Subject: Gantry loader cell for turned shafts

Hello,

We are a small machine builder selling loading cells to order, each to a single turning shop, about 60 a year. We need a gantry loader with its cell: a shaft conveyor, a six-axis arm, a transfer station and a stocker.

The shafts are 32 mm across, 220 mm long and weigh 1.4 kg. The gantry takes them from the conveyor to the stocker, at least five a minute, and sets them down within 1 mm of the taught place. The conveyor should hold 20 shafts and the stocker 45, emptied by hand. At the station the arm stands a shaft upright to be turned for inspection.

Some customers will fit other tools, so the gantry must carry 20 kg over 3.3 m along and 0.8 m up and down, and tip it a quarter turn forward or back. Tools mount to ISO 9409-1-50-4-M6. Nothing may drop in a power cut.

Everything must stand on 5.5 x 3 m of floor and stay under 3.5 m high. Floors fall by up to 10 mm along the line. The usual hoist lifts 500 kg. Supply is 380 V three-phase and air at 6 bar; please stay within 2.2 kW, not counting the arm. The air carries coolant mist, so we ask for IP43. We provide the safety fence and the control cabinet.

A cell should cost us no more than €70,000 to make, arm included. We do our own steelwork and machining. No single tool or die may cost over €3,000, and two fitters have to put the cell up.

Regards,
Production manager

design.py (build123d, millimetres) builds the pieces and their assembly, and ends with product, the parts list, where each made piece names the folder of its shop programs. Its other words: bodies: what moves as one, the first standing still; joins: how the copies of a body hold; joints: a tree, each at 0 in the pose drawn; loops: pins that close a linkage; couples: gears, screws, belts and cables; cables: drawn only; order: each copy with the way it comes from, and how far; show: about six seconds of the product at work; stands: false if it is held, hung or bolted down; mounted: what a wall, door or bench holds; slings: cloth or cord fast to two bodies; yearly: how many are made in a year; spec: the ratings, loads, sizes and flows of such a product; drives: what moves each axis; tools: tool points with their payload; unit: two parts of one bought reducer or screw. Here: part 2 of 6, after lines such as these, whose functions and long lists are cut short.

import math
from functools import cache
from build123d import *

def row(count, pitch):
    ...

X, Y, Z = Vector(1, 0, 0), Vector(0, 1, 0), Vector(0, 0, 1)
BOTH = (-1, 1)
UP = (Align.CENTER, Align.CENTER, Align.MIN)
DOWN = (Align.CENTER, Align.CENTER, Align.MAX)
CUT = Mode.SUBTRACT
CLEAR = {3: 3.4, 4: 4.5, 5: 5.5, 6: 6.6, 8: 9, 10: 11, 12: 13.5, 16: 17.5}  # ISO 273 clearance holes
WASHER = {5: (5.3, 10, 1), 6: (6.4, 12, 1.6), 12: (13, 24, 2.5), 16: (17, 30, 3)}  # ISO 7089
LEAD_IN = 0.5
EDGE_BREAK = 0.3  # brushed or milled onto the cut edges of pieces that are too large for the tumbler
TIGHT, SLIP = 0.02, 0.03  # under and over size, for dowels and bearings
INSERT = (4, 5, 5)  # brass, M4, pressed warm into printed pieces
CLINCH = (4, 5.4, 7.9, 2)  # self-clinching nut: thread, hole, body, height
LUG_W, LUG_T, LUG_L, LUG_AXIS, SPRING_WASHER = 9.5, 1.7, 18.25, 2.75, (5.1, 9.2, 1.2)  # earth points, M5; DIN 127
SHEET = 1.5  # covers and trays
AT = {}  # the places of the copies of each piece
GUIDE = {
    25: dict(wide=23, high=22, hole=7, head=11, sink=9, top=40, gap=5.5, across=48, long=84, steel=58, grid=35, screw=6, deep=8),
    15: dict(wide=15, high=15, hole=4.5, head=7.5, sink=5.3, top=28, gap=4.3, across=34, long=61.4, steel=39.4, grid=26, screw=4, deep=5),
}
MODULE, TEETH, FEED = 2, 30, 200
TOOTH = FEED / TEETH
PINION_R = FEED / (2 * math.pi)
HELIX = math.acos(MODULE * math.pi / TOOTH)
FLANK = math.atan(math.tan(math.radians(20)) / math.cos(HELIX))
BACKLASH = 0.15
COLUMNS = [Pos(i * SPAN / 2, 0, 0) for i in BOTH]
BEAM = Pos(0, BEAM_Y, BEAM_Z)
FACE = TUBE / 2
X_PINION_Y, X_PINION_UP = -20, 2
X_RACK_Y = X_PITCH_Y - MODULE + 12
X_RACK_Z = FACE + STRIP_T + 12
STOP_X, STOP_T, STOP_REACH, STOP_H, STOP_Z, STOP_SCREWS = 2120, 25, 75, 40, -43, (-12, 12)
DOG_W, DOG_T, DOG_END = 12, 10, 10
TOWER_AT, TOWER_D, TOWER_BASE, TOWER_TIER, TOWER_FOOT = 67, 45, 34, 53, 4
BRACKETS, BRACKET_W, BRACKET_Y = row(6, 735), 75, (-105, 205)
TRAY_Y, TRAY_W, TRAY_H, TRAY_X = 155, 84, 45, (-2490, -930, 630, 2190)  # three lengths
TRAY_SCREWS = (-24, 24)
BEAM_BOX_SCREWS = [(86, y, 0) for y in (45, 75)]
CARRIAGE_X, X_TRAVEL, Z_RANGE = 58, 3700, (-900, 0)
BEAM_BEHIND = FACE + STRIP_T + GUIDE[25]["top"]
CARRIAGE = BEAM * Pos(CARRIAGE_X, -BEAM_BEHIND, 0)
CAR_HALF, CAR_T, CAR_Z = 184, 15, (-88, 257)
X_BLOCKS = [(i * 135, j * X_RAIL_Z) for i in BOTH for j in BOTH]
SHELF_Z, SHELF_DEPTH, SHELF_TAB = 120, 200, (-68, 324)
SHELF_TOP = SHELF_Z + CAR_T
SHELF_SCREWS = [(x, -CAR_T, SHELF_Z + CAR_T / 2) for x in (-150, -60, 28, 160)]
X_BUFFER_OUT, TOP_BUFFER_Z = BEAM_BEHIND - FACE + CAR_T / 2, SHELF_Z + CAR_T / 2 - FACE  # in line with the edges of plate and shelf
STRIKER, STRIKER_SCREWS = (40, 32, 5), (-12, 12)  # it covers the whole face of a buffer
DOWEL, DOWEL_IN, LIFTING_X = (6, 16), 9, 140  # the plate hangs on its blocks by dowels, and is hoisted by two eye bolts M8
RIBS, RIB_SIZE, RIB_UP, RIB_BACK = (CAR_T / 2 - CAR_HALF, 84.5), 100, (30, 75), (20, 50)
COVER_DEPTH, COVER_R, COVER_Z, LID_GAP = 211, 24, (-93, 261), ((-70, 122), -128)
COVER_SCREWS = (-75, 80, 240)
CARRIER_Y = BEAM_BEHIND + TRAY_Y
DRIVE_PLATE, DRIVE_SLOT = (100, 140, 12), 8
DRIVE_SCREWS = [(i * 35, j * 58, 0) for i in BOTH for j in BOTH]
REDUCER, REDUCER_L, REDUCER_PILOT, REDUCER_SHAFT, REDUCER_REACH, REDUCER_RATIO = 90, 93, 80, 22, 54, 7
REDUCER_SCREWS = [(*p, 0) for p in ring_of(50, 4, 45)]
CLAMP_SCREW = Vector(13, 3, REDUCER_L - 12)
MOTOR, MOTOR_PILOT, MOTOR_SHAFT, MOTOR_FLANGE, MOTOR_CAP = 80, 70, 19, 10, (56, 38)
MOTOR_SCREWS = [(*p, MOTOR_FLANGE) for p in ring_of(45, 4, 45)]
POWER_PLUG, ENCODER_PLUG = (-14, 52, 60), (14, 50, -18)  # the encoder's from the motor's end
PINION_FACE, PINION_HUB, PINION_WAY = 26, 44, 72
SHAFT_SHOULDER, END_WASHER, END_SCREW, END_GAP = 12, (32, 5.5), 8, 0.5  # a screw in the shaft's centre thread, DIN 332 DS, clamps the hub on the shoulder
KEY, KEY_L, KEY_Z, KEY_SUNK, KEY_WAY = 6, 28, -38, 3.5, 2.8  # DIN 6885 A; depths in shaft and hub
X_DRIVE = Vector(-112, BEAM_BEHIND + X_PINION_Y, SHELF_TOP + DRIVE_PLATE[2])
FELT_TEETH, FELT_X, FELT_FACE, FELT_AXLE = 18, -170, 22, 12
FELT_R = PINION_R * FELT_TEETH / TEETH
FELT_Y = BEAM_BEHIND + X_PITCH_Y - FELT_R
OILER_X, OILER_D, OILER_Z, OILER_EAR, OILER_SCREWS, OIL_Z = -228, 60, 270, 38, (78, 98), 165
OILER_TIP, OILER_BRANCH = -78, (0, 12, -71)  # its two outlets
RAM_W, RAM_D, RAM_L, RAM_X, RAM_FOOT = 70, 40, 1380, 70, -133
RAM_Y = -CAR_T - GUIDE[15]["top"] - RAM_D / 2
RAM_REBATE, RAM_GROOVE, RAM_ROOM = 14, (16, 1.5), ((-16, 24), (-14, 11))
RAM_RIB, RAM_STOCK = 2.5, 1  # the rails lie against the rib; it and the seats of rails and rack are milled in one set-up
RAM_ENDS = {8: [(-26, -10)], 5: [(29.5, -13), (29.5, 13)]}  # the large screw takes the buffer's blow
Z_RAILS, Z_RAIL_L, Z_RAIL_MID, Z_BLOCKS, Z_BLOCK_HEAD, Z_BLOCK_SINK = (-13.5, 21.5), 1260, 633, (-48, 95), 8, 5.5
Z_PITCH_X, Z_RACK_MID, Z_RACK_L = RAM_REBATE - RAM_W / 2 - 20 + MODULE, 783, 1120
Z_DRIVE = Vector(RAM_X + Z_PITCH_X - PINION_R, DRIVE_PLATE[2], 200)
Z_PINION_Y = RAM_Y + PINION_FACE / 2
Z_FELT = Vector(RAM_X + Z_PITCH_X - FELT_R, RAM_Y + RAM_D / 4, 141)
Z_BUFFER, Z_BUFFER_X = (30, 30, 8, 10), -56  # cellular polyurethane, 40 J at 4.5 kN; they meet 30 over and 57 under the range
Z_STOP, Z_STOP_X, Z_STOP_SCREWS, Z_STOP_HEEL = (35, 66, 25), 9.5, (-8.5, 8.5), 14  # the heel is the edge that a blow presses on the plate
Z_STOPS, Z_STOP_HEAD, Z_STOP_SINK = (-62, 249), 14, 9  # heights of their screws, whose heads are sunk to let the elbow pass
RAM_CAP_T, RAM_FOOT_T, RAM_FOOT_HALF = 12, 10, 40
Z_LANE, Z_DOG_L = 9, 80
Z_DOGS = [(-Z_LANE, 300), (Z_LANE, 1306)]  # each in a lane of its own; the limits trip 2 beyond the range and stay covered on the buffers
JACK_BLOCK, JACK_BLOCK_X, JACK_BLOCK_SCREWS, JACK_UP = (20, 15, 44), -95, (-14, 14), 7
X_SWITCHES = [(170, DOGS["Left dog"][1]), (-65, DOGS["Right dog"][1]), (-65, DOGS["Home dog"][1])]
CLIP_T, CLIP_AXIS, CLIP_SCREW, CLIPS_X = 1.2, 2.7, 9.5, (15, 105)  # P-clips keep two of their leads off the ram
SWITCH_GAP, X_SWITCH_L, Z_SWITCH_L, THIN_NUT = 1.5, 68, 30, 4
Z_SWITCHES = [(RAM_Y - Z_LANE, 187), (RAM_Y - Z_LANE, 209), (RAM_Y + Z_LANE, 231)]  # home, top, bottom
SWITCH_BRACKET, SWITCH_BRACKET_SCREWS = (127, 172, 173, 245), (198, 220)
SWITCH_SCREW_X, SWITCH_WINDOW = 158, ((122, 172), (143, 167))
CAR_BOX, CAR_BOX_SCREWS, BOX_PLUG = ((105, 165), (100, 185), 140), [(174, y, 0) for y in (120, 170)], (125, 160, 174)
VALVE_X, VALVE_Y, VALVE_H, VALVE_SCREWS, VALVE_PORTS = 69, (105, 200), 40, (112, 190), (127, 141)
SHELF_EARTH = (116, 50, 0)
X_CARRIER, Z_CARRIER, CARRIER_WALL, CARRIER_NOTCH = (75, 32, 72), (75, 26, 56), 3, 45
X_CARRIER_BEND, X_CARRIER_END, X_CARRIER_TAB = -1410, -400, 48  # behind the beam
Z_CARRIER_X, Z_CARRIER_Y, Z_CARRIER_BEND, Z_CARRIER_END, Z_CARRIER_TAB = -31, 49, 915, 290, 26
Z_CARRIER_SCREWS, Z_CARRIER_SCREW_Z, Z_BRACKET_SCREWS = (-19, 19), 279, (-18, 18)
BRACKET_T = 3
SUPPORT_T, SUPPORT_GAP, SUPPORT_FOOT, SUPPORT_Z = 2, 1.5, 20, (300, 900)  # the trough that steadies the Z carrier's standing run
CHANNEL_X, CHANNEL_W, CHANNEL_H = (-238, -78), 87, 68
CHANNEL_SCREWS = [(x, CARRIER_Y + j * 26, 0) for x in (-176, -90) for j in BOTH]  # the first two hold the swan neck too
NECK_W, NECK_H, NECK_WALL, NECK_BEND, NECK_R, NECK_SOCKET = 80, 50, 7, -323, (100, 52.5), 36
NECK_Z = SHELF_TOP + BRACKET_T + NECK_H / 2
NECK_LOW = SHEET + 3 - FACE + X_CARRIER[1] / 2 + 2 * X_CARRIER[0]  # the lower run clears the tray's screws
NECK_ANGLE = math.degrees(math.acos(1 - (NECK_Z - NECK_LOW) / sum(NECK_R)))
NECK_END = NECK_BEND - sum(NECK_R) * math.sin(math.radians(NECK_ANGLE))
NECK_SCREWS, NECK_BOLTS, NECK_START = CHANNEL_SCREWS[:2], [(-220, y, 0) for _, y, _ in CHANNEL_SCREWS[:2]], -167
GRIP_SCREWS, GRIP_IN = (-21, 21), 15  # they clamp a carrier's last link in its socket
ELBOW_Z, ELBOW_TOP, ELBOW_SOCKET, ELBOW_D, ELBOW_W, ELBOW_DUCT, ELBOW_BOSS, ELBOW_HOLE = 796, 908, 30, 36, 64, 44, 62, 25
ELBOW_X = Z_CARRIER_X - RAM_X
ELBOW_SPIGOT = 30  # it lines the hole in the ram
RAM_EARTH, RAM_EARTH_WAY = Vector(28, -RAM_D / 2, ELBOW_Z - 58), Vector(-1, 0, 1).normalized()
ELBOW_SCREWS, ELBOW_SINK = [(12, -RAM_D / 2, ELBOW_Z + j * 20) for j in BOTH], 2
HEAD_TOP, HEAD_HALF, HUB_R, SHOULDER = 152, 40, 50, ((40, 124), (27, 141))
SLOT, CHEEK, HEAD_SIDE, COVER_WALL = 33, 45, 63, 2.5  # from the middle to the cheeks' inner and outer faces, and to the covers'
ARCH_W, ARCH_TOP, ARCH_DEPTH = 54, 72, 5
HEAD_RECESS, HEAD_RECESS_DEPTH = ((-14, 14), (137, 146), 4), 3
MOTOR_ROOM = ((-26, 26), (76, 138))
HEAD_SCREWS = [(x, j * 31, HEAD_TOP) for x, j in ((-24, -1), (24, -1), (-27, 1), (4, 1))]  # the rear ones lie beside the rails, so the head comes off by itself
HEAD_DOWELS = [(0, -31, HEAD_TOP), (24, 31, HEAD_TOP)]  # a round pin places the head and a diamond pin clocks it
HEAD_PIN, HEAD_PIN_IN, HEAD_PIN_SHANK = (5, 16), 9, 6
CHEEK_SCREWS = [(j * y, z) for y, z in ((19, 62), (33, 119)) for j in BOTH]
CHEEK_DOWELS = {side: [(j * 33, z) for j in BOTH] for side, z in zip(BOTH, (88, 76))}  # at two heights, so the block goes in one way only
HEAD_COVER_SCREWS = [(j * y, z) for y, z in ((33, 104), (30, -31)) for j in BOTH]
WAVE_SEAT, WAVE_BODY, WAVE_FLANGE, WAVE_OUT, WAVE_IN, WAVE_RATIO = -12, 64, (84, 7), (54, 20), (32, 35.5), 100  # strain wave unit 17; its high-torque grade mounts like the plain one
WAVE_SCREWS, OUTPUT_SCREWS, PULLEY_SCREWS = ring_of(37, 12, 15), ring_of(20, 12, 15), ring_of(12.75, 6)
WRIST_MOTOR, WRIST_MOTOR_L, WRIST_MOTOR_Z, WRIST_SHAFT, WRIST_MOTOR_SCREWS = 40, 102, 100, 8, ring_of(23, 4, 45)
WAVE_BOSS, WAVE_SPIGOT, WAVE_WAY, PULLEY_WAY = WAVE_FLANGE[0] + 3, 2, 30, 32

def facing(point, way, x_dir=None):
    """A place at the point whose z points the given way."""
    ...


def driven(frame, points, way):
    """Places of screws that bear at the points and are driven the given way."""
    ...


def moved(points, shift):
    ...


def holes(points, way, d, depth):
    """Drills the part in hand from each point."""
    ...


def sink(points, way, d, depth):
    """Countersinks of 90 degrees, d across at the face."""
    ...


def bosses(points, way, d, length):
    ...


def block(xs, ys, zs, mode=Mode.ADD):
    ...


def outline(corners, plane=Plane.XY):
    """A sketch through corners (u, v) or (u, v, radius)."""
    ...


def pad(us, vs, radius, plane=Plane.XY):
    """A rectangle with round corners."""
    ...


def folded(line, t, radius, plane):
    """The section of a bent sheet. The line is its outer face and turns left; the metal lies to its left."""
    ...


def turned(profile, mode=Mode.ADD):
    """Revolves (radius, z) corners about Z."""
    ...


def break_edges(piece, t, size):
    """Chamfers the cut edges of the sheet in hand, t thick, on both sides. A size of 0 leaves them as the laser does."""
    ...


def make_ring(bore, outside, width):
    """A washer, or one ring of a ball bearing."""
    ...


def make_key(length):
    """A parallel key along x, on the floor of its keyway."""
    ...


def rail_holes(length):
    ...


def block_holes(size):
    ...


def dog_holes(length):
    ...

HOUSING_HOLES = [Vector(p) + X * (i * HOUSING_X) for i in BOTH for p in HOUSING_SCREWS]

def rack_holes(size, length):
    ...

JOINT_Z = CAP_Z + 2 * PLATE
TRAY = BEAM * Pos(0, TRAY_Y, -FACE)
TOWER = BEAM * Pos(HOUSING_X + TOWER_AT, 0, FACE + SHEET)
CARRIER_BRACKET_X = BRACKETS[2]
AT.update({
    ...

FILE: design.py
    "Tower screw": driven(BEAM * Pos(0, 0, SHEET + TOWER_FOOT), HOUSING_HOLES[6:], -Z),
    "Tower base": [TOWER],
    "Green lens": [TOWER * Pos(0, 0, TOWER_BASE)],
    "Yellow lens": [TOWER * Pos(0, 0, TOWER_BASE + TOWER_TIER)],
    "Red lens": [TOWER * Pos(0, 0, TOWER_BASE + 2 * TOWER_TIER)],
    "Left tray": [TRAY],
    "Middle tray": [TRAY],
    "Right tray": [TRAY],
    "Tray screw": driven(TRAY, [(x, y, SHEET) for x in BRACKETS if x != CARRIER_BRACKET_X for y in TRAY_SCREWS], -Z),
    "Beam box": [COLUMNS[1] * Pos(0, 0, JOINT_Z)],
    "Beam box screw": driven(COLUMNS[1] * Pos(0, 0, JOINT_Z + 4), BEAM_BOX_SCREWS, -Z),
})


# ---------------------------------------------------------------- carriage

X_DRIVE_AT = Pos(X_DRIVE)
Z_DRIVE_AT = facing(Z_DRIVE, Y, Z)
X_BLOCK_SCREWS = [(x + p[0], -CAR_T, z + p[1]) for x, z in X_BLOCKS for p in block_holes(25)]
Z_BLOCK_SCREWS = [(RAM_X + x + p[0], 0, z + p[1]) for x in Z_RAILS for z in Z_BLOCKS for p in block_holes(15)]
RIB_FRONT_SCREWS = [(x, -CAR_T, SHELF_TOP + z) for x in RIBS for z in RIB_UP]
RIB_FOOT_SCREWS = [(x, y, SHELF_Z) for x in RIBS for y in RIB_BACK]
Z_STOP_HOLES = [(Z_STOP_X + x, -CAR_T, z) for z in Z_STOPS for x in Z_STOP_SCREWS]
X_DOWELS = [(x, 0, z + (GUIDE[25]["across"] + DOWEL[0]) / 2) for x, z in X_BLOCKS if z > 0]
Z_DOWELS = [(RAM_X + Z_RAILS[1] + (GUIDE[15]["across"] + DOWEL[0]) / 2, -CAR_T, z) for z in Z_BLOCKS]
STRIKERS = [facing((i * CAR_HALF, y, z), X * i, along) for i in BOTH
            for y, z, along in ((-CAR_T / 2, STOP_Z, Z), (BEAM_BEHIND + X_RACK_Y, FACE + TOP_BUFFER_Z, Y))]  # on the plate and on the shelf
JACK_BLOCK_HOLES = [(JACK_BLOCK_X, 0, Z_DRIVE.Z + z) for z in JACK_BLOCK_SCREWS]
X_JACK = (X_DRIVE.X, -CAR_T, SHELF_TOP + DRIVE_PLATE[2] / 2)
SWITCH_BRACKET_HOLES = [(SWITCH_SCREW_X, -CAR_T, z) for z in SWITCH_BRACKET_SCREWS]
Z_BRACKET_HOLES = [(Z_CARRIER_X + x, -CAR_T / 2, CAR_Z[1]) for x in Z_BRACKET_SCREWS]
OILER_HOLES = [(-CAR_HALF, y, SHELF_Z + CAR_T / 2) for y in OILER_SCREWS]
VALVE_HOLES = [(VALVE_X, y, 0) for y in VALVE_SCREWS]
CLIP_HOLES = [(x, -CAR_T, z + CLIP_SCREW) for x in CLIPS_X for _, z in X_SWITCHES[1:]]


def cover_holes(side):
    return [(side * CAR_HALF, -CAR_T / 2, z) for z in COVER_SCREWS]


def striker_holes(side, on_shelf):
    return [(STRIKERS[side + 1 + on_shelf] * Pos(x, 0, 0)).position for x in STRIKER_SCREWS]


@cache
def make_carriage_plate():
    with BuildPart() as plate:
        with BuildSketch(Plane.XZ):
            add(pad((-CAR_HALF, CAR_HALF), CAR_Z, 2))
            add(pad(*SWITCH_WINDOW, 8), mode=CUT)
            with Locations((Z_DRIVE.X - 3, Z_DRIVE.Z)):
                SlotCenterToCenter(6, PINION_WAY, mode=CUT)
        extrude(amount=CAR_T)
        holes(X_BLOCK_SCREWS + SHELF_SCREWS + RIB_FRONT_SCREWS, Y, CLEAR[6], CAR_T)
        holes(Z_BLOCK_SCREWS, -Y, CLEAR[4], CAR_T)
        holes(Z_BLOCK_SCREWS, -Y, Z_BLOCK_HEAD, Z_BLOCK_SINK)
        holes([(Z_DRIVE.X + y, 0, Z_DRIVE.Z + x) for x, y, _ in DRIVE_SCREWS], -Y, 6, CAR_T)
        holes([X_JACK], Y, 6, CAR_T)
        holes(Z_STOP_HOLES + [(Z_FELT.X, -CAR_T, Z_FELT.Z)], Y, 8, CAR_T)
        holes(X_DOWELS, -Y, DOWEL[0] - TIGHT, DOWEL_IN)
        holes(Z_DOWELS, Y, DOWEL[0] - TIGHT, DOWEL_IN)
        holes([(i * LIFTING_X, -CAR_T / 2, CAR_Z[1]) for i in BOTH], -Z, 8, 20)
        holes(JACK_BLOCK_HOLES, -Y, 5, CAR_T)
        holes(SWITCH_BRACKET_HOLES, Y, 5, CAR_T)
        holes(CLIP_HOLES, Y, 4, CAR_T)
        holes([(x, -CAR_T, z) for x, z in X_SWITCHES], Y, CLEAR[8], CAR_T)
        holes(Z_BRACKET_HOLES, -Z, 5, 13)
        for side in BOTH:
            holes(cover_holes(side), X * -side, 5, 12)
            holes(striker_holes(side, False), X * -side, 5, 14)
    return plate.part


@cache
def make_shelf():
    top = Z * SHELF_TOP
    with BuildPart() as shelf:
        with BuildSketch(Plane.XY.offset(SHELF_Z)):
            add(outline([(-CAR_HALF, 0), (CAR_HALF, 0), (CAR_HALF, SHELF_DEPTH, 4), (SHELF_TAB[0], SHELF_DEPTH, 15), (*SHELF_TAB, 8), (-CAR_HALF, SHELF_TAB[1], 8)]))
            with Locations((X_DRIVE.X, X_DRIVE.Y - 3)):
                SlotCenterToCenter(6, PINION_WAY, rotation=90, mode=CUT)
        extrude(amount=CAR_T)
        holes(moved(SHELF_SCREWS, Y * CAR_T), Y, 6, 15)
        holes(RIB_FOOT_SCREWS, Z, CLEAR[6], CAR_T)
        holes(moved(DRIVE_SCREWS, Vector(X_DRIVE.X, X_DRIVE.Y, SHELF_TOP)), -Z, 6, CAR_T)
        holes([(FELT_X, FELT_Y, SHELF_TOP)], -Z, 8, CAR_T)
        holes(moved(CHANNEL_SCREWS + CAR_BOX_SCREWS + [SHELF_EARTH], top), -Z, 5, CAR_T)
        holes(moved(VALVE_HOLES, top), -Z, 4, CAR_T)
        holes(OILER_HOLES, X, 5, 13)
        for side in BOTH:
            holes(striker_holes(side, True), X * -side, 5, 14)
    return shelf.part


@cache
def make_striker():
    tops = [(x, 0, STRIKER[2]) for x in STRIKER_SCREWS]
    with BuildPart() as striker:
        with BuildSketch():
            RectangleRounded(*STRIKER[:2], 4)
        extrude(amount=STRIKER[2])
        holes(tops, -Z, CLEAR[5], STRIKER[2])
        sink(tops, -Z, 11.3, 2.9)
    return striker.part


@cache
def make_rib():
    with BuildPart() as rib:
        extrude(outline([(0, 0), (RIB_SIZE, 0), (RIB_SIZE, 20), (20, RIB_SIZE), (0, RIB_SIZE)], Plane.YZ), CAR_T / 2, both=True)
        holes([(0, 0, z) for z in RIB_UP], Y, 6, 15)
        holes([(0, y, 0) for y in RIB_BACK], Z, 6, 15)
    return rib.part


@cache
def make_drive_plate():
    """Slides in its slots toward the rack, to set the mesh."""
    wide, long, t = DRIVE_PLATE
    with BuildPart() as plate:
        with BuildSketch():
            RectangleRounded(wide, long, 6)
            Circle(REDUCER_PILOT / 2, mode=CUT)
            with Locations(*DRIVE_SCREWS):
                SlotCenterToCenter(DRIVE_SLOT, CLEAR[6], rotation=90, mode=CUT)
        extrude(amount=-t)
        sink([(0, 0, 0)], -Z, REDUCER_PILOT + 2 * LEAD_IN, LEAD_IN)
        holes(REDUCER_SCREWS, -Z, CLEAR[6], t)
        holes(moved(REDUCER_SCREWS, -Z * t), Z, 11, 6.5)
    return plate.part


@cache
def make_reducer():
    with BuildPart() as case:
        extrude(pad((-REDUCER / 2, REDUCER / 2), (-REDUCER / 2, REDUCER / 2), 8), 22)
        Cylinder(REDUCER / 2 - 1, 72, align=UP)
        extrude(pad((-MOTOR / 2, MOTOR / 2), (-MOTOR / 2, MOTOR / 2), 6, Plane.XY.offset(72)), REDUCER_L - 72)
        Cylinder(REDUCER_PILOT / 2 - 0.01, 10, align=DOWN)
        turned([(0, -10), (17.8, -10), (17.8, 17.7), (33, 17.7), (33, 45), (19, 45), (19, REDUCER_L - 4), (MOTOR_PILOT / 2, REDUCER_L - 4), (MOTOR_PILOT / 2, REDUCER_L), (0, REDUCER_L)], CUT)
        holes(REDUCER_SCREWS, Z, 6, 12)
        holes([CLAMP_SCREW], Y, 8, MOTOR)
        holes([(x, y, REDUCER_L) for x, y, _ in MOTOR_SCREWS], -Z, 6, 12)
    return case.part


@cache
def make_reducer_output():
    """Planet carrier and keyed shaft."""
    r, end = REDUCER_SHAFT / 2, -REDUCER_REACH
    with BuildPart() as shaft:
        turned([(0, end), (r - 1, end), (r, end + 1), (r, -SHAFT_SHOULDER), (17.5, -SHAFT_SHOULDER), (17.5, 18), (32.5, 18), (32.5, 44.7), (5.3, 44.7), (5.3, 24), (0, 24)])
        with Locations(facing((0, r - KEY_SUNK, KEY_Z), Y, Z)):
            add(make_key(KEY_L))
        holes([(0, 0, end)], Z, END_SCREW, 19)
    return shaft.part


@cache
def make_reducer_input():
    """Sun shaft with the clamp hub for the motor's shaft."""
    with BuildPart() as sun:
        turned([(0, 24.3), (5, 24.3), (5, 46), (18.7, 46), (18.7, REDUCER_L - 6), (MOTOR_SHAFT / 2, REDUCER_L - 6), (MOTOR_SHAFT / 2, REDUCER_L - 35), (0, REDUCER_L - 35)])
        block((0, MOTOR_SHAFT), (-0.75, 0.75), (REDUCER_L - 30, REDUCER_L), CUT)
        holes([CLAMP_SCREW], Y, 7.5, MOTOR_SHAFT)
        holes([CLAMP_SCREW], -Y, CLEAR[4], CLAMP_SCREW.Y)
        holes([CLAMP_SCREW], -Y, 4, MOTOR_SHAFT)
    return sun.part


def rotor_profile(shaft, reach, core, length, play):
    r = shaft / 2 + play
    return [(0, -reach), (r, -reach), (r, 16 - play), (core / 2 + play, 16 - play), (core / 2 + play, 0.55 * length + play), (r, 0.55 * length + play), (r, length - 10 + play), (0, length - 10 + play)]


@cache
def make_servo(length):
    """Stator, bearings, encoder cap and two plugs, with a holding brake."""
    cap, cap_l = MOTOR_CAP
    with BuildPart() as motor:
        extrude(pad((-MOTOR / 2, MOTOR / 2), (-MOTOR / 2, MOTOR / 2), 4), length - cap_l)
        holes(MOTOR_SCREWS, Z, 13, length)
        for x, y, z in MOTOR_SCREWS:
            block((x, 1.5 * x), (y - math.copysign(6, y), 1.5 * y), (z, length), CUT)
            block((x - math.copysign(6, x), 1.5 * x), (y, 1.5 * y), (z, length), CUT)
        extrude(pad((-cap / 2, cap / 2), (-cap / 2, cap / 2), 10, Plane.XY.offset(length - cap_l)), cap_l)
        Cylinder(MOTOR_PILOT / 2 - 0.01, 3, align=DOWN)
        holes(MOTOR_SCREWS, -Z, CLEAR[6], MOTOR_FLANGE)
        with Locations(POWER_PLUG):
            Box(22, 25, 24)
        with Locations((ENCODER_PLUG[0], ENCODER_PLUG[1] - 8, length + ENCODER_PLUG[2])):
            Box(18, 32, 20)
        turned(rotor_profile(MOTOR_SHAFT, 35, 44, length, 0.3), CUT)
    return motor.part


@cache
def make_rotor(shaft, reach, core, length):
    with BuildPart() as rotor:
        turned(rotor_profile(shaft, reach, core, length, 0))
    return rotor.part


def helical_wheel(teeth, face):
    """Involute teeth that mesh with the racks; at z = 0 one of them points along +y."""
    pitch_r = PINION_R * teeth / TEETH
    base, root, tip = pitch_r * math.cos(FLANK), pitch_r - 1.25 * MODULE, pitch_r + MODULE
    involute = lambda r: math.tan(a := math.acos(min(base / r, 1))) - a
    half = lambda r: (TOOTH / 4 - BACKLASH / 2) / pitch_r + involute(pitch_r) - involute(r)
    twist = -face * math.tan(HELIX) / pitch_r
    at = lambda r, a: (r * math.cos(a), r * math.sin(a), -face / 2)
    edges = []
    for k in range(teeth):
        a, step = math.pi / 2 - twist / 2 + 2 * math.pi * k / teeth, 2 * math.pi / teeth
        radii = (root, pitch_r, tip)
        edges += [Edge.make_three_point_arc(*[at(r, a - half(r)) for r in radii]), Edge.make_line(at(tip, a - half(tip)), at(tip, a + half(tip)))]
        edges += [Edge.make_three_point_arc(*[at(r, a + half(r)) for r in radii[::-1]]), Edge.make_line(at(root, a + half(root)), at(root, a + step - half(root)))]
    return Solid.extrude_linear_with_rotation(Face(Wire(edges)), (0, 0, 0), (0, 0, face), math.degrees(twist))


X_PINION_DROP, Z_PINION_DROP = X_DRIVE.Z - X_RACK_Z - X_PINION_UP, Z_DRIVE.Y - Z_PINION_Y  # from the reducer's flange to the middle of the teeth


@cache
def make_pinion(drop):
    """Its hub reaches the shaft's shoulder; the end washer lies in its counterbore."""
    face, hub_end, floor = PINION_FACE / 2, drop - SHAFT_SHOULDER, drop - REDUCER_REACH - END_GAP
    with BuildPart() as pinion:
        add(helical_wheel(TEETH, PINION_FACE))
        bosses([(0, 0, face)], Z, PINION_HUB, hub_end - face)
        Hole(REDUCER_SHAFT / 2)
        block((-KEY / 2, KEY / 2), (0, REDUCER_SHAFT / 2 + KEY_WAY), (-face, hub_end), CUT)
        holes([(0, 0, -face)], Z, END_WASHER[0] + 1, face + floor)
    return pinion.part


@cache
def make_end_washer():
    """It bears on z = 0."""
    with BuildPart() as washer:
        add(make_ring(CLEAR[END_SCREW], *END_WASHER))
        sink([(0, 0, END_WASHER[1])], -Z, 18, 4.5)
    return washer.part


@cache
def make_felt_pinion():
    with BuildPart() as pinion:
        add(helical_wheel(FELT_TEETH, FELT_FACE))
        Hole(FELT_AXLE / 2 + 0.1)
    return pinion.part


@cache
def make_felt_axle(reach):
    """Oil comes in at the top of its stud, whose shoulder lies so far from the middle of the felt."""
    r, end = FELT_AXLE / 2, FELT_FACE / 2 + 0.3
    with BuildPart() as axle:
        turned([(0, -end - 3), (9, -end - 3), (9, -end), (r, -end), (r, end), (9, end), (9, reach), (4, reach), (4, reach + CAR_T), (0, reach + CAR_T)])
    return axle.part


X_FELT_REACH, Z_FELT_REACH = SHELF_Z - X_RACK_Z, -CAR_T - Z_FELT.Y
OILER_EARS = [(OILER_X, FELT_Y + j * OILER_EAR, OILER_Z) for j in BOTH]


@cache
def make_oiler_bracket():
    half, outer = OILER_EAR + 8, -CAR_HALF
    with BuildPart() as bracket:
        extrude(folded([(outer, SHELF_Z), (outer, OILER_Z), (OILER_X - 40, OILER_Z)], BRACKET_T, BRACKET_T, Plane.XZ.offset(-FELT_Y - half)), half + FELT_Y - OILER_SCREWS[0] + 10)
        block((outer - BRACKET_T, outer), (OILER_SCREWS[1] + 12, FELT_Y + half), (SHELF_Z, SHELF_TOP + 12), CUT)  # clears the buffer
        holes(OILER_HOLES, -X, CLEAR[5], BRACKET_T)
        holes([(outer, FELT_Y, OIL_Z)], -X, 10, BRACKET_T)
        holes([(OILER_X, FELT_Y, OILER_Z)], -Z, OILER_D + 1, BRACKET_T)
        holes(OILER_EARS, -Z, CLINCH[1], BRACKET_T)
    return bracket.part


@cache
def make_oiler():
    """A lubricator with an outlet for each rack, hung by its collar on z = 0."""
    r = OILER_D / 2
    with BuildPart() as oiler:
        turned([(0, OILER_TIP), (5, OILER_TIP), (5, -62), (r - 2, -42), (r, -36), (r, 0), (r + 2, 0), (r + 2, 12), (r - 8, 22), (10, 27), (0, 27)])
        bosses([OILER_BRANCH], -Y, 8, OILER_BRANCH[1])
        with BuildSketch():
            SlotOverall(2 * OILER_EAR + 14, 16, rotation=90)
        extrude(amount=3)
        holes([(0, j * OILER_EAR, 0) for j in BOTH], Z, CLEAR[4], 3)
    return oiler.part


@cache
def make_jack_block():
    wide, high, long = JACK_BLOCK
    with BuildPart() as jack:
        block((-wide / 2, wide / 2), (0, high), (-long / 2, long / 2))
        holes([(0, high, z) for z in JACK_BLOCK_SCREWS], -Y, CLEAR[5], high)
        holes([(-wide / 2, JACK_UP, 0)], X, 6, wide)
    return jack.part


@cache
def make_z_stop():
    """The upper one; the lower one is the same piece turned over."""
    wide, reach, high = Z_STOP
    with BuildPart() as stop:
        block((-wide / 2, wide / 2), (-reach, 0), (-Z_STOP_HEEL, high - Z_STOP_HEEL))
        holes([(x, 0, 0) for x in Z_STOP_SCREWS], -Y, CLEAR[8], reach)
        holes([(x, -reach, 0) for x in Z_STOP_SCREWS], Y, Z_STOP_HEAD, Z_STOP_SINK)
    return stop.part


@cache
def make_switch(length):
    """An M8 x 1 proximity switch; its face is z = 0."""
    with BuildPart() as switch:
        Cylinder(4, length, align=UP)
    return switch.part


@cache
def make_clip():
    """Its cable runs along y; its screw lies toward +x."""
    with BuildPart() as clip:
        bosses([(0, -5, CLIP_AXIS)], Y, 2 * CLIP_AXIS, 10)
        block((0, CLIP_SCREW + 5), (-5, 5), (0, 2 * CLIP_T))
        holes([(0, -5, CLIP_AXIS)], Y, 3, 10)
        holes([(CLIP_SCREW, 0, 0)], Z, 4.4, 2 * CLIP_T)
    return clip.part


@cache
def make_switch_bracket():
    x0, x1, z0, z1 = SWITCH_BRACKET
    with BuildPart() as bracket:
        extrude(folded([(x1, -CAR_T), (x0, -CAR_T), (x0, RAM_Y - Z_LANE - 12)], BRACKET_T, BRACKET_T, Plane.XY.offset(z0)), z1 - z0)
        holes(SWITCH_BRACKET_HOLES, -Y, CLEAR[5], BRACKET_T)
        holes([(x0, y, z) for y, z in Z_SWITCHES], X, CLEAR[8], BRACKET_T)
    return bracket.part


@cache
def make_carriage_box():
    """Collects the switches, the valve and the part sensor; the signal cable plugs into the angle on its top."""
    xs, ys, high = CAR_BOX
    x, y, z = BOX_PLUG
    with BuildPart() as box:
        extrude(pad(xs, ys, 5), high)
        block((xs[1], CAR_HALF - 1), (ys[0] + 10, ys[1] - 5), (0, 4))
        holes(CAR_BOX_SCREWS, Z, CLEAR[5], 4)
        extrude(outline([(x - 10, high), (x + 10, high), (x + 10, z + 10, 16), (x - 32, z + 10), (x - 32, z - 10), (x - 10, z - 10, 3)], Plane.XZ.offset(-y)), 9, both=True)
    return box.part


@cache
def make_valve():
    with BuildPart() as valve:
        block((VALVE_X - 11, VALVE_X + 11), VALVE_Y, (0, VALVE_H))
        holes(VALVE_HOLES, Z, CLEAR[4], VALVE_H)
        bosses([(VALVE_X, y, VALVE_H) for y in VALVE_PORTS], Z, 11, 16)
        bosses([(VALVE_X, VALVE_Y[1], NECK_Z - SHELF_TOP)], Y, 14, 18)
    return valve.part


@cache
def make_cover(edge=EDGE_BREAK):
    side = CAR_HALF + SHEET
    with BuildPart() as cover:
        extrude(folded([(-side, 0), (-side, -COVER_DEPTH), (side, -COVER_DEPTH), (side, 0)], SHEET, COVER_R, Plane.XY.offset(COVER_Z[0])), COVER_Z[1] - COVER_Z[0])
        for i in BOTH:
            holes(cover_holes(i), X * i, CLEAR[5], SHEET)
        block((-side, side), (-(CAR_T + STRIKER[1]) / 2 - 1, 0), (STOP_Z - STRIKER[0] / 2 - 1, STOP_Z + STRIKER[0] / 2 + 1), CUT)  # clears the strikers
        break_edges(cover, SHEET, edge)
    return cover.part


@cache
def make_cover_lid(edge=EDGE_BREAK):
    """Open to the rear, where ram, elbow and carrier pass."""
    side, r = CAR_HALF + SHEET, COVER_R + SHEET
    (left, right), front = LID_GAP
    with BuildPart() as lid:
        extrude(outline([(-side, 0), (-side, -COVER_DEPTH, r), (side, -COVER_DEPTH, r), (side, 0), (right, 0), (right, front, 10), (left, front, 10), (left, 0)]), SHEET)
        break_edges(lid, SHEET, edge)
    return lid.part


# ---------------------------------------------------------------- cable carriers


def band(radius, high, wide, fixed, moving, mode):
    o, i = radius + high / 2, radius - high / 2
    with BuildSketch(Plane.XZ) as side:
        with BuildLine():
            Polyline((0, -o), (fixed, -o), (fixed, -i), (0, -i))
            ThreePointArc((0, -i), (-i, 0), (0, i))
            Polyline((0, i), (moving, i), (moving, o), (0, o))
            ThreePointArc((0, o), (-o, 0), (0, -o))
        make_face()
    extrude(side.sketch, wide / 2, both=True, mode=mode)


def carrier(radius, high, wide, fixed, moving):
    """Folded about y at the origin; the fixed run lies below, the moving run above, both toward +x."""
    with BuildPart() as duct:
        band(radius, high, wide, fixed, moving, Mode.ADD)
        band(radius, high - 2 * CARRIER_WALL - 2, wide - 2 * CARRIER_WALL, fixed, moving, CUT)
        notches = [Pos(x, 0, j * radius) for j, run in ((-1, fixed), (1, moving)) for x in range(0, int(run) - 50, CARRIER_NOTCH)]
        notches += [Rot(0, -a, 0) * Pos(0, 0, radius) for a in range(36, 180, 36)]
        with Locations(*[p * Pos(0, 0, j * high / 2) for p in notches for j in BOTH]):
            Box(2, wide, 3, mode=CUT)
    return duct.part


X_RUNS = (X_CARRIER_END - X_CARRIER_BEND, CARRIAGE_X + NECK_END - 2 - X_CARRIER_BEND)
X_GRIP = [(X_RUNS[1] + 2 - NECK_SOCKET + GRIP_IN, y, X_CARRIER[0] - X_CARRIER[1] / 2 + CARRIER_WALL + 1) for y in GRIP_SCREWS]
X_TAB_TOP = CARRIER_WALL + 1 - X_CARRIER[0] - X_CARRIER[1] / 2
X_TAB_FOOT = SHEET - FACE - NECK_LOW + X_CARRIER[0]
X_TAB_SCREWS = [(CARRIER_BRACKET_X - X_CARRIER_BEND, y, X_TAB_TOP) for y in TRAY_SCREWS]

Z_RUNS = (Z_CARRIER_BEND - Z_CARRIER_END, Z_CARRIER_BEND - RAM_FOOT - ELBOW_TOP + ELBOW_SOCKET)
Z_GRIP = [(Z_RUNS[1] - ELBOW_SOCKET + GRIP_IN, y, Z_CARRIER[0] + Z_CARRIER[1] / 2) for y in GRIP_SCREWS]
Z_TAB = (Z_CARRIER[1] / 2 - Z_CARRIER[0] - CARRIER_WALL - 1, Z_CARRIER[1] / 2 - Z_CARRIER[0])
Z_BRACKET_FACE = Z_CARRIER_Y - Z_CARRIER[1] / 2
Z_BRACKET_NUTS = [(Z_CARRIER_X + x, Z_BRACKET_FACE - BRACKET_T, Z_CARRIER_SCREW_Z) for x in Z_CARRIER_SCREWS]
Z_TAB_SCREWS = [(Z_CARRIER_BEND - Z_CARRIER_SCREW_Z, y, Z_TAB[0]) for y in Z_CARRIER_SCREWS]


@cache
def make_x_carrier():
    with BuildPart() as duct:
        add(carrier(*X_CARRIER, *X_RUNS))
        block((X_RUNS[0] - 10, X_RUNS[0] + X_CARRIER_TAB), (-X_CARRIER[2] / 2, X_CARRIER[2] / 2), (X_TAB_FOOT, X_TAB_TOP))
        holes(X_TAB_SCREWS, -Z, CLEAR[5], 10)
        inner = X_CARRIER[2] / 2 - CARRIER_WALL
        block((X_RUNS[1] - NECK_SOCKET, X_RUNS[1]), (-inner, inner), (X_CARRIER[0], X_CARRIER[0] + X_CARRIER[1]), CUT)  # the end link is open above
        holes(X_GRIP, -Z, CLEAR[4], CARRIER_WALL + 1)
    return duct.part


@cache
def make_z_carrier():
    with BuildPart() as duct:
        add(carrier(*Z_CARRIER, *Z_RUNS))
        block((Z_RUNS[0], Z_RUNS[0] + Z_CARRIER_TAB), (-Z_CARRIER[2] / 2, Z_CARRIER[2] / 2), Z_TAB)
        holes(Z_TAB_SCREWS, Z, CLEAR[4], CARRIER_WALL + 1)
        block((Z_RUNS[1] - ELBOW_SOCKET, Z_RUNS[1]), (GRIP_SCREWS[1] - 4, Z_CARRIER[2] / 2), (Z_CARRIER[0] - Z_CARRIER[1] / 2, Z_CARRIER[0] + Z_CARRIER[1] / 2))  # the end link's cheeks are solid
        block((Z_RUNS[1] - ELBOW_SOCKET, Z_RUNS[1]), (-Z_CARRIER[2] / 2, GRIP_SCREWS[0] + 4), (Z_CARRIER[0] - Z_CARRIER[1] / 2, Z_CARRIER[0] + Z_CARRIER[1] / 2))
        holes(Z_GRIP, -Z, CLEAR[4], Z_CARRIER[1])
    return duct.part


@cache
def make_z_bracket():
    with BuildPart() as bracket:
        extrude(folded([(-CAR_T, CAR_Z[1]), (Z_BRACKET_FACE, CAR_Z[1]), (Z_BRACKET_FACE, Z_CARRIER_END)], BRACKET_T, BRACKET_T, Plane.YZ.offset(Z_CARRIER_X)), Z_CARRIER[2] / 2 + SUPPORT_GAP, both=True)
        holes(Z_BRACKET_HOLES, Z, CLEAR[5], BRACKET_T)
        holes(Z_BRACKET_NUTS, Y, CLINCH[1], BRACKET_T)
    return bracket.part


@cache
def make_chain_support(edge=EDGE_BREAK):
    """Its two feet are welded to the edges of the Z bracket; the cables come in between them."""
    half = Z_CARRIER[2] / 2 + SUPPORT_GAP + SUPPORT_T
    left, right, (low, high) = Z_CARRIER_X - half, Z_CARRIER_X + half, SUPPORT_Z
    back = Z_CARRIER_Y + Z_CARRIER[1] / 2 + SUPPORT_GAP + SUPPORT_T
    side = back - 3 * SUPPORT_T
    leg = [(SUPPORT_FOOT, CAR_Z[1]), (side, CAR_Z[1]), (side, high), (Z_BRACKET_FACE, high, 5), (Z_BRACKET_FACE, low + 40), (SUPPORT_FOOT, low)]
    with BuildPart() as support:
        extrude(folded([(right, side), (right, back), (left, back), (left, side)], SUPPORT_T, SUPPORT_T, Plane.XY.offset(low)), high - low)
        for x in (left, right - SUPPORT_T):
            extrude(outline(leg, Plane.YZ.offset(x)), SUPPORT_T)
        break_edges(support, SUPPORT_T, edge)
    return support.part


@cache
def make_channel():
    """Holds the swan neck; cable ties go through its slanted slots."""
    y0, y1, top = CARRIER_Y - CHANNEL_W / 2, CARRIER_Y + CHANNEL_W / 2, SHELF_TOP + CHANNEL_H
    with BuildPart() as channel:
        extrude(folded([(y0, top), (y0, SHELF_TOP), (y1, SHELF_TOP), (y1, top)], BRACKET_T, BRACKET_T, Plane.YZ.offset(CHANNEL_X[0])), CHANNEL_X[1] - CHANNEL_X[0])
        with BuildSketch(Plane.XZ.offset(-y0)):
            with Locations(*[(sum(CHANNEL_X) / 2 + x, top - 30) for x in row(5, 28)]):
                SlotOverall(34, 9, rotation=115)
        extrude(amount=-CHANNEL_W, mode=CUT)
        holes(moved(CHANNEL_SCREWS + NECK_BOLTS, Z * SHELF_TOP), Z, CLEAR[5], BRACKET_T)
    return channel.part


def neck_line(offset):
    """Corners of the swan neck's side, that far above its middle line."""
    half = math.tan(math.radians(NECK_ANGLE / 2))
    r1, r2 = NECK_R[0] + offset, NECK_R[1] - offset
    return [(NECK_BEND - r1 * half, NECK_Z + offset, r1 - 0.5), (NECK_END + r2 * half, NECK_LOW + offset, r2 - 0.5)]


def neck_side(half, start, end):
    return outline([(start, NECK_Z + half), *neck_line(half), (end, NECK_LOW + half), (end, NECK_LOW - half), *neck_line(-half)[::-1], (start, NECK_Z - half)], Plane.XZ.offset(-CARRIER_Y))


NECK_GRIP = [(NECK_END - NECK_SOCKET + GRIP_IN, CARRIER_Y + y, NECK_LOW - X_CARRIER[1] / 2) for y in GRIP_SCREWS]


@cache
def make_swan_neck():
    """Takes the cables from the carriage down behind the beam, where the carrier has room for its whole travel."""
    start, end, ys = NECK_START, NECK_END - NECK_SOCKET, (CARRIER_Y - NECK_W / 2, CARRIER_Y + NECK_W / 2)
    _, high, wide = X_CARRIER
    floor = NECK_Z - NECK_H / 2
    with BuildPart() as neck:
        extrude(neck_side(NECK_H / 2, start, end), NECK_W / 2, both=True)
        block((CHANNEL_X[0] - 60, CHANNEL_X[0]), ys, (NECK_Z + NECK_H / 2 - 1, SHELF_TOP + CHANNEL_H))
        extrude(neck_side(high / 2 - CARRIER_WALL, start + 1, end - 1), wide / 2 - 2, both=True, mode=CUT)
        block((end, NECK_END - 2), (CARRIER_Y - wide / 2 - 0.3, CARRIER_Y + wide / 2 + 0.3), (NECK_LOW - high / 2, NECK_LOW + NECK_H), CUT)
        block((CHANNEL_X[0] + 8, start), (ys[0] + 6, ys[1] - 6), (floor + NECK_WALL, NECK_Z + NECK_H), CUT)
        block((CHANNEL_X[0] - 58, CHANNEL_X[0] - 3), (ys[0] + 3, ys[1] - 3), (NECK_Z + NECK_H / 2 - 1, SHELF_TOP + CHANNEL_H), CUT)
        for y, j in zip(ys, (1, -1)):  # clears the channel's bends
            extrude(outline([(y, floor), (y + j * 3, floor), (y, floor + 3)], Plane.YZ.offset(start)), CHANNEL_X[0] - start - 1, mode=CUT)
        holes(moved(NECK_SCREWS + NECK_BOLTS, Z * floor), Z, CLEAR[5], NECK_WALL)
        holes(NECK_GRIP, -Z, INSERT[1], 6)
    return neck.part


def mesh_angle(along, across, radius=PINION_R):
    """How far a pinion is turned that stands at this place on its rack."""
    return math.degrees((along - across * math.tan(HELIX)) / radius)


X_DRIVEN, Z_DRIVEN = CARRIAGE * X_DRIVE_AT, CARRIAGE * Z_DRIVE_AT
DRIVES = [X_DRIVEN, Z_DRIVEN]
OUTPUTS = [X_DRIVEN * Rot(0, 0, mesh_angle(CARRIAGE_X + X_DRIVE.X, X_PINION_UP)), Z_DRIVEN * Rot(0, 0, mesh_angle(Z_DRIVE.Z - RAM_FOOT - Z_RACK_MID, Z_PINION_Y - RAM_Y - RAM_D / 4))]
PINIONS = [OUTPUTS[0] * Pos(0, 0, -X_PINION_DROP), OUTPUTS[1] * Pos(0, 0, -Z_PINION_DROP)]
END_WASHERS = [p * facing((0, 0, -REDUCER_REACH - END_GAP), -Z) for p in OUTPUTS]
MOTORS = [X_DRIVEN * Pos(0, 0, REDUCER_L), Z_DRIVEN * Pos(0, 0, REDUCER_L) * Rot(0, 0, 180)]
FELT = CARRIAGE * Pos(FELT_X, FELT_Y, X_RACK_Z)
Z_FELT_AT = CARRIAGE * facing(Z_FELT, Y, Z)
ON_SHELF = CARRIAGE * Pos(0, 0, SHELF_TOP)
X_FOLD = BEAM * Pos(X_CARRIER_BEND, TRAY_Y, NECK_LOW - X_CARRIER[0])
Z_FOLD = CARRIAGE * facing((Z_CARRIER_X, Z_CARRIER_Y - Z_CARRIER[0], Z_CARRIER_BEND), -Y, -Z)
X_SWITCH_FACE = BEAM_BEHIND - FACE - DOG_T - SWITCH_GAP
Z_SWITCH_FACE = RAM_X + RAM_W / 2 + DOG_T + SWITCH_GAP

AT.update({
    # Carriage
    "X block": [CARRIAGE * facing((x, GUIDE[25]["top"], z), -Y) for x, z in X_BLOCKS],
    "X block screw": driven(CARRIAGE, X_BLOCK_SCREWS, Y),
    "Carriage plate": [CARRIAGE],
    "Block dowel": [CARRIAGE * facing(p, way) for points, way in ((X_DOWELS, Y), (Z_DOWELS, -Y)) for p in moved(points, way * -DOWEL_IN)],
    "Striker": [CARRIAGE * p for p in STRIKERS],
    "Striker screw": [CARRIAGE * p * Pos(x, 0, STRIKER[2]) for p in STRIKERS for x in STRIKER_SCREWS],
    "Shelf": [CARRIAGE],
    "Rib": [CARRIAGE * Pos(x, 0, SHELF_TOP) for x in RIBS],
    "Shelf screw": driven(CARRIAGE, SHELF_SCREWS, Y),
    "Rib front screw": driven(CARRIAGE, RIB_FRONT_SCREWS, Y),
    "Rib foot screw": driven(CARRIAGE, RIB_FOOT_SCREWS, Z),
    "Drive plate": DRIVES,
    "Drive screw": [p for d in DRIVES for p in driven(d * Pos(0, 0, WASHER[6][2]), DRIVE_SCREWS, -Z)],
    "Drive washer": [p for d in DRIVES for p in driven(d, DRIVE_SCREWS, -Z)],
    "Reducer": DRIVES,
    "Reducer output": OUTPUTS,
    "Reducer input": DRIVES,
    "Clamp screw": [p for d in DRIVES for p in driven(d, [CLAMP_SCREW], -Y)],
    "Reducer screw": [p for d in DRIVES for p in driven(d * Pos(0, 0, 6.5 - DRIVE_PLATE[2]), REDUCER_SCREWS, Z)],
    "X motor": MOTORS[:1],
    "X rotor": MOTORS[:1],
    "Z motor": MOTORS[1:],
    "Z rotor": MOTORS[1:],
    "Motor screw": [p for m in MOTORS for p in driven(m, MOTOR_SCREWS, -Z)],
    "X pinion": PINIONS[:1],
    "Z pinion": PINIONS[1:],
    "End washer": END_WASHERS,
    "Pinion screw": [p * Pos(0, 0, END_WASHER[1]) for p in END_WASHERS],
    "X jack screw": driven(CARRIAGE, [(X_JACK[0], X_DRIVE.Y - DRIVE_PLATE[1] / 2 - 60, X_JACK[2])], Y),
    "Z jack screw": driven(CARRIAGE, [(Z_DRIVE.X - DRIVE_PLATE[1] / 2 - 45, JACK_UP, Z_DRIVE.Z)], X),
    "Jack nut": [CARRIAGE * facing(X_JACK, -Y), CARRIAGE * facing((JACK_BLOCK_X - JACK_BLOCK[0] / 2, JACK_UP, Z_DRIVE.Z), -X, Z)],
    "Jack block": [CARRIAGE * Pos(JACK_BLOCK_X, 0, Z_DRIVE.Z)],
    "Jack block screw": driven(CARRIAGE * Pos(0, JACK_BLOCK[1], 0), JACK_BLOCK_HOLES, -Y),
    "Felt axle": [FELT],
    "Felt pinion": [FELT * Rot(0, 0, mesh_angle(CARRIAGE_X + FELT_X, 0, FELT_R))],
    "Z felt axle": [Z_FELT_AT],
    "Z felt pinion": [Z_FELT_AT * Rot(0, 0, mesh_angle(Z_FELT.Z - RAM_FOOT - Z_RACK_MID, 0, FELT_R))],
    "Oiler bracket": [CARRIAGE],
    "Oiler bracket screw": driven(CARRIAGE * Pos(-BRACKET_T, 0, 0), OILER_HOLES, X),
    "Oil grommet": [CARRIAGE * facing((-CAR_HALF, FELT_Y, OIL_Z), -X)],
    "Oiler": [CARRIAGE * Pos(OILER_X, FELT_Y, OILER_Z)],
    "Oiler nut": driven(CARRIAGE * Pos(0, 0, -BRACKET_T), OILER_EARS, Z),
    "Oiler screw": driven(CARRIAGE * Pos(0, 0, 3), OILER_EARS, -Z),
    "Z stop": [CARRIAGE * Pos(Z_STOP_X, -CAR_T, z) * Rot(0, turn, 0) for z, turn in zip(Z_STOPS, (180, 0))],
    "Z stop screw": driven(CARRIAGE * Pos(0, Z_STOP_SINK - Z_STOP[1], 0), Z_STOP_HOLES, Y),
    "Z block": [CARRIAGE * facing((RAM_X + x, RAM_Y + RAM_D / 2, z), Y, Z) for x in Z_RAILS for z in Z_BLOCKS],
    "Z block screw": driven(CARRIAGE * Pos(0, -Z_BLOCK_SINK, 0), Z_BLOCK_SCREWS, -Y),
    "X switch": [CARRIAGE * facing((x, X_SWITCH_FACE, z), -Y) for x, z in X_SWITCHES],
    "Z switch": [CARRIAGE * facing((Z_SWITCH_FACE, y, z), X) for y, z in Z_SWITCHES],
    "X switch nut": [CARRIAGE * facing((x, y, z), -Y) for y in (THIN_NUT, -CAR_T) for x, z in X_SWITCHES],
    "Z switch nut": [CARRIAGE * facing((SWITCH_BRACKET[0] + x, y, z), X) for x in (-THIN_NUT, BRACKET_T) for y, z in Z_SWITCHES],
    "Clip": [CARRIAGE * facing((x, -CAR_T, z), -Y, Z) for x in CLIPS_X for _, z in X_SWITCHES[1:]],
    "Clip screw": driven(CARRIAGE * Pos(0, -2 * CLIP_T, 0), CLIP_HOLES, Y),
    "Switch bracket": [CARRIAGE],
    "Switch bracket screw": driven(CARRIAGE * Pos(0, -BRACKET_T, 0), SWITCH_BRACKET_HOLES, Y),
    "Carriage box": [ON_SHELF],
    "Carriage box screw": driven(ON_SHELF * Pos(0, 0, 4), CAR_BOX_SCREWS, -Z),
    "Valve": [ON_SHELF],
    "Valve screw": driven(ON_SHELF * Pos(0, 0, VALVE_H), VALVE_HOLES, -Z),
    "Cover": [CARRIAGE],
    "Cover lid": [CARRIAGE * Pos(0, 0, COVER_Z[1])],
    "Cover screw": [p for i in BOTH for p in driven(CARRIAGE * Pos(i * SHEET, 0, 0), cover_holes(i), X * -i)],
    # Cable carriers
    "Channel": [CARRIAGE],
    "Channel screw": driven(ON_SHELF * Pos(0, 0, BRACKET_T), CHANNEL_SCREWS[2:], -Z),
    "Swan neck": [CARRIAGE],
    "Neck insert": driven(CARRIAGE, NECK_GRIP, -Z),
    "Neck screw": driven(ON_SHELF * Pos(0, 0, BRACKET_T + NECK_WALL), NECK_SCREWS + NECK_BOLTS, -Z),
    "Neck nut": driven(ON_SHELF, NECK_BOLTS, Z),
    "X carrier": [X_FOLD],
    "X tab screw": driven(X_FOLD, X_TAB_SCREWS, -Z),
    "X grip screw": driven(X_FOLD, X_GRIP, -Z),
    "Z bracket": [CARRIAGE],
    "Chain support": [CARRIAGE],
    "Z bracket screw": driven(CARRIAGE * Pos(0, 0, BRACKET_T), Z_BRACKET_HOLES, -Z),
    "Z carrier": [Z_FOLD],
    "Z tab nut": driven(CARRIAGE, Z_BRACKET_NUTS, Y),
    "Z tab screw": driven(Z_FOLD, Z_TAB_SCREWS, Z),
})


# ---------------------------------------------------------------- ram

Z_RACK_AT = facing((Z_PITCH_X, RAM_D / 4, Z_RACK_MID), Y, Z)
Z_RAIL_SEATS = [facing((x, RAM_D / 2, Z_RAIL_MID), Y, Z) for x in Z_RAILS]
Z_DOG_SCREWS = [(RAM_W / 2, y, z + p[0]) for y, z in Z_DOGS for p in dog_holes(Z_DOG_L)]
RIB_X = (Z_RAILS[0] + GUIDE[15]["wide"] / 2, Z_RAILS[1] - GUIDE[15]["wide"] / 2)


def ram_section(stock=0):
    """With stock on its seats, it is the extrusion's."""
    w, d, (groove, deep) = RAM_W / 2, RAM_D / 2, RAM_GROOVE
    front = [(-groove / 2, -d, 0.5), (-groove / 2, deep - d, 0.5), (groove / 2, deep - d, 0.5), (groove / 2, -d, 0.5)]
    seat, wall, left, right = d + stock, RAM_REBATE - w - stock, RIB_X[0] - stock, RIB_X[1] + stock
    back = [(w, seat), (right, seat), (right, d + RAM_RIB), (left, d + RAM_RIB), (left, seat), (wall, seat), (wall, stock), (-w, stock)]
    with BuildSketch() as section:
        add(outline([(-w, -d, 3), *front, (w, -d, 3), *back]))
        add(pad(*RAM_ROOM, 0.5), mode=CUT)
    return section.sketch


@cache
def make_ram():
    with BuildPart() as ram:
        extrude(ram_section(), RAM_L)
        holes([(x, RAM_D / 2, Z_RAIL_MID + z) for x in Z_RAILS for z in rail_holes(Z_RAIL_L)], -Y, 4, 10)
        holes([(Z_PITCH_X + y, 0, Z_RACK_MID + x) for x, y, _ in rack_holes(20, Z_RACK_L)], -Y, 5, 15)
        holes(Z_DOG_SCREWS, -X, 4, 12)
        holes(ELBOW_SCREWS, Y, 4, 7)
        holes([(0, -RAM_D / 2, ELBOW_Z)], Y, ELBOW_SPIGOT, 7)
        holes([RAM_EARTH], Y, 5, 11)
        for d, spots in RAM_ENDS.items():
            holes([(*p, 0) for p in spots], Z, d, 3 * d + 1)
            holes([(*p, RAM_L) for p in spots], -Z, d, 3 * d + 1)
    return ram.part


def eared(half_x, half_y, radius):
    """A plate of the ram's end, with an ear for the buffer."""
    ear, tip = Z_BUFFER[0] / 2, Z_BUFFER_X - Z_BUFFER[0] / 2
    return outline([(half_x, -half_y, radius), (half_x, half_y, radius), (-half_x, half_y, radius), (-half_x, ear, 1.5), (tip, ear, 14), (tip, -ear, 14), (-half_x, -ear, 1.5), (-half_x, -half_y, radius)])


@cache
def make_ram_cap():
    with BuildPart() as cap:
        extrude(eared(RAM_W / 2, RAM_D / 2, 3), RAM_CAP_T)
        for d, spots in RAM_ENDS.items():
            holes([(*p, 0) for p in spots], Z, CLEAR[d], RAM_CAP_T)
        holes([(Z_BUFFER_X, 0, 0)], Z, Z_BUFFER[2], RAM_CAP_T)
    return cap.part


@cache
def make_ram_foot():
    with BuildPart() as foot:
        extrude(eared(RAM_FOOT_HALF - 2, RAM_FOOT_HALF, 6), -RAM_FOOT_T)
        for d, spots in RAM_ENDS.items():
            unders, mouth = [(*p, -RAM_FOOT_T) for p in spots], {5: 11.3, 8: 18}[d]
            holes(unders, Z, CLEAR[d], RAM_FOOT_T)
            sink(unders, Z, mouth, (mouth - CLEAR[d]) / 2)
        holes([(x, y, 0) for x, y, _ in HEAD_SCREWS], -Z, CLEAR[6], RAM_FOOT_T)
        holes([(x, y, 0) for x, y, _ in HEAD_DOWELS], -Z, HEAD_PIN[0] + SLIP, RAM_FOOT_T)
        holes([(Z_BUFFER_X, 0, 0)], -Z, Z_BUFFER[2], RAM_FOOT_T)
        holes([(0, 0, 0)], -Z, ELBOW_HOLE, RAM_FOOT_T)
    return foot.part


def elbow_side(wall, plane):
    left, right, low, high = ELBOW_X - ELBOW_W / 2 + wall, ELBOW_X + ELBOW_W / 2 - wall, ELBOW_Z - ELBOW_DUCT / 2 + wall, ELBOW_Z + ELBOW_DUCT / 2 - wall
    with BuildSketch(plane) as side:
        add(outline([(left, ELBOW_TOP), (left, low, 48 - wall), (0, low), (0, high), (right, high, 14 + wall), (right, ELBOW_TOP)]))
        with Locations((0, ELBOW_Z)):
            Circle(ELBOW_DUCT / 2 - wall if wall else ELBOW_BOSS / 2)
    return side.sketch


ELBOW_FRONT = -RAM_D / 2 - ELBOW_D
ELBOW_GRIP = [(ELBOW_X + x, ELBOW_FRONT, ELBOW_TOP - GRIP_IN) for x in GRIP_SCREWS]
EARTH_LANE = -13.5  # the ram's earth lead keeps to the outside of carrier and elbow, and leaves through the boss
EARTH_EXIT = [Vector(-17, ELBOW_FRONT + ELBOW_D / 2, ELBOW_Z + EARTH_LANE), RAM_EARTH + RAM_EARTH_WAY * (LUG_L + 9) - Y * LUG_AXIS]


@cache
def make_elbow():
    """Holds the Z carrier's moving end and leads its cables into the ram."""
    _, high, wide = Z_CARRIER
    middle, back = ELBOW_FRONT + ELBOW_D / 2, Plane.XZ.offset(RAM_D / 2)
    with BuildPart() as elbow:
        extrude(elbow_side(0, back), ELBOW_D)
        fillet([e for e in elbow.faces().sort_by(Axis.Y)[0].edges() if e.center().Z < ELBOW_TOP - 0.1], 3)
        extrude(elbow_side(6, back.offset(4)), ELBOW_D - 10, mode=CUT)
        socket_x, socket_z = (ELBOW_X - wide / 2 - 0.3, ELBOW_X + wide / 2 + 0.3), (ELBOW_TOP - ELBOW_SOCKET, ELBOW_TOP)
        block(socket_x, (middle, -RAM_D / 2), socket_z)
        block(socket_x, (middle - high / 2 - 0.2, middle + high / 2), socket_z, CUT)
        bosses([(0, -RAM_D / 2, ELBOW_Z)], Y, ELBOW_SPIGOT - 0.4, 6.5)
        holes([(0, 6.5 - RAM_D / 2, ELBOW_Z)], -Y, ELBOW_HOLE + 1, 11)
        holes(EARTH_EXIT[:1], (EARTH_EXIT[1] - EARTH_EXIT[0]).normalized(), 7, ELBOW_BOSS / 2)
        holes(ELBOW_SCREWS, -Y, CLEAR[4], ELBOW_D)
        holes(moved(ELBOW_SCREWS, -Y * ELBOW_D), Y, 8.2, ELBOW_SINK)
        holes(ELBOW_GRIP, Y, CLEAR[4], ELBOW_D / 2)
        holes(moved(ELBOW_GRIP, Y * ELBOW_D), -Y, INSERT[1], INSERT[2])
    return elbow.part


# ---------------------------------------------------------------- head


def across(x, spots, z=0):
    return [(x, u, v + z) for u, v in spots]


def keyhole(x, inset=0):
    """The outline of the cheeks and of their covers."""
    (y0, z0), (y1, z1) = SHOULDER
    side = [(y0 - inset, 0), (y0 - inset, z0 - 0.35 * inset, 14 - inset), (y1 - 0.5 * inset, z1 - inset, 14 - inset)]
    with BuildSketch(Plane.YZ.offset(x)) as sketch:
        Circle(HUB_R - inset)
        add(outline(side + [(-c[0], *c[1:]) for c in side[::-1]]))
        fillet([v for v in sketch.vertices() if 15 < v.Y < 45], 14 + inset)
    return sketch.sketch


def arch(y):
    return pad((-ARCH_W / 2, ARCH_W / 2), (0, ARCH_TOP), 24, Plane.XZ.offset(y))


@cache
def make_head_block():
    with BuildPart() as head:
        with BuildSketch(Plane.YZ):
            add(outline([(-HEAD_HALF, HEAD_HALF), (HEAD_HALF, HEAD_HALF), (HEAD_HALF, HEAD_TOP, 4), (-HEAD_HALF, HEAD_TOP, 4)]))
            Circle(HUB_R + 2, mode=CUT)
            add(pad(*MOTOR_ROOM, 7), mode=CUT)
        extrude(amount=SLOT, both=True)
        for j in BOTH:
            extrude(arch(j * HEAD_HALF), ARCH_DEPTH, both=True, mode=CUT)
            holes(across(j * SLOT, CHEEK_SCREWS), X * -j, 5, 13)
            holes(across(j * SLOT, CHEEK_DOWELS[j]), X * -j, 5 - TIGHT, 9)
        extrude(pad(*HEAD_RECESS, Plane.XZ.offset(HEAD_HALF)), -HEAD_RECESS_DEPTH, mode=CUT)
        holes(HEAD_SCREWS, -Z, 6, 14)
        holes(HEAD_DOWELS[:1], -Z, HEAD_PIN[0] - TIGHT, HEAD_PIN_IN)
        holes(HEAD_DOWELS[1:], -Z, HEAD_PIN_SHANK - TIGHT, HEAD_PIN_IN)
        holes([(0, 0, HEAD_TOP)], -Z, ELBOW_HOLE, HEAD_TOP - MOTOR_ROOM[1][1])
    return head.part


def cheek_holes(side):
    outer, inward = side * CHEEK, X * -side
    holes(across(outer, CHEEK_SCREWS), inward, CLEAR[5], CHEEK - SLOT)
    holes(across(outer, CHEEK_SCREWS), inward, 9.5, 5.5)
    holes(across(outer, CHEEK_DOWELS[side]), inward, 5 + SLIP, CHEEK - SLOT)
    holes(across(outer, HEAD_COVER_SCREWS), inward, 3, 9)


@cache
def make_drive_cheek():
    with BuildPart() as cheek:
        extrude(keyhole(-CHEEK), CHEEK - SLOT)
        bosses([(-SLOT, 0, 0)], X, WAVE_BOSS, WAVE_SEAT + SLOT)
        holes([(WAVE_SEAT, 0, 0)], -X, WAVE_BODY, CHEEK)
        sink([(WAVE_SEAT, 0, 0)], -X, WAVE_BODY + 2 * LEAD_IN, LEAD_IN)
        holes(across(WAVE_SEAT, WAVE_SCREWS), -X, 3, 9)
        holes([(-CHEEK, 0, WRIST_MOTOR_Z)], X, PULLEY_WAY, CHEEK - SLOT)  # the motor shifts in its wide holes to tension the belt
        holes(across(-CHEEK, WRIST_MOTOR_SCREWS, WRIST_MOTOR_Z), X, 5.5, CHEEK - SLOT)
        holes(across(-CHEEK, WRIST_MOTOR_SCREWS, WRIST_MOTOR_Z), X, 9.5, 5.5)
        cheek_holes(-1)
    return cheek.part
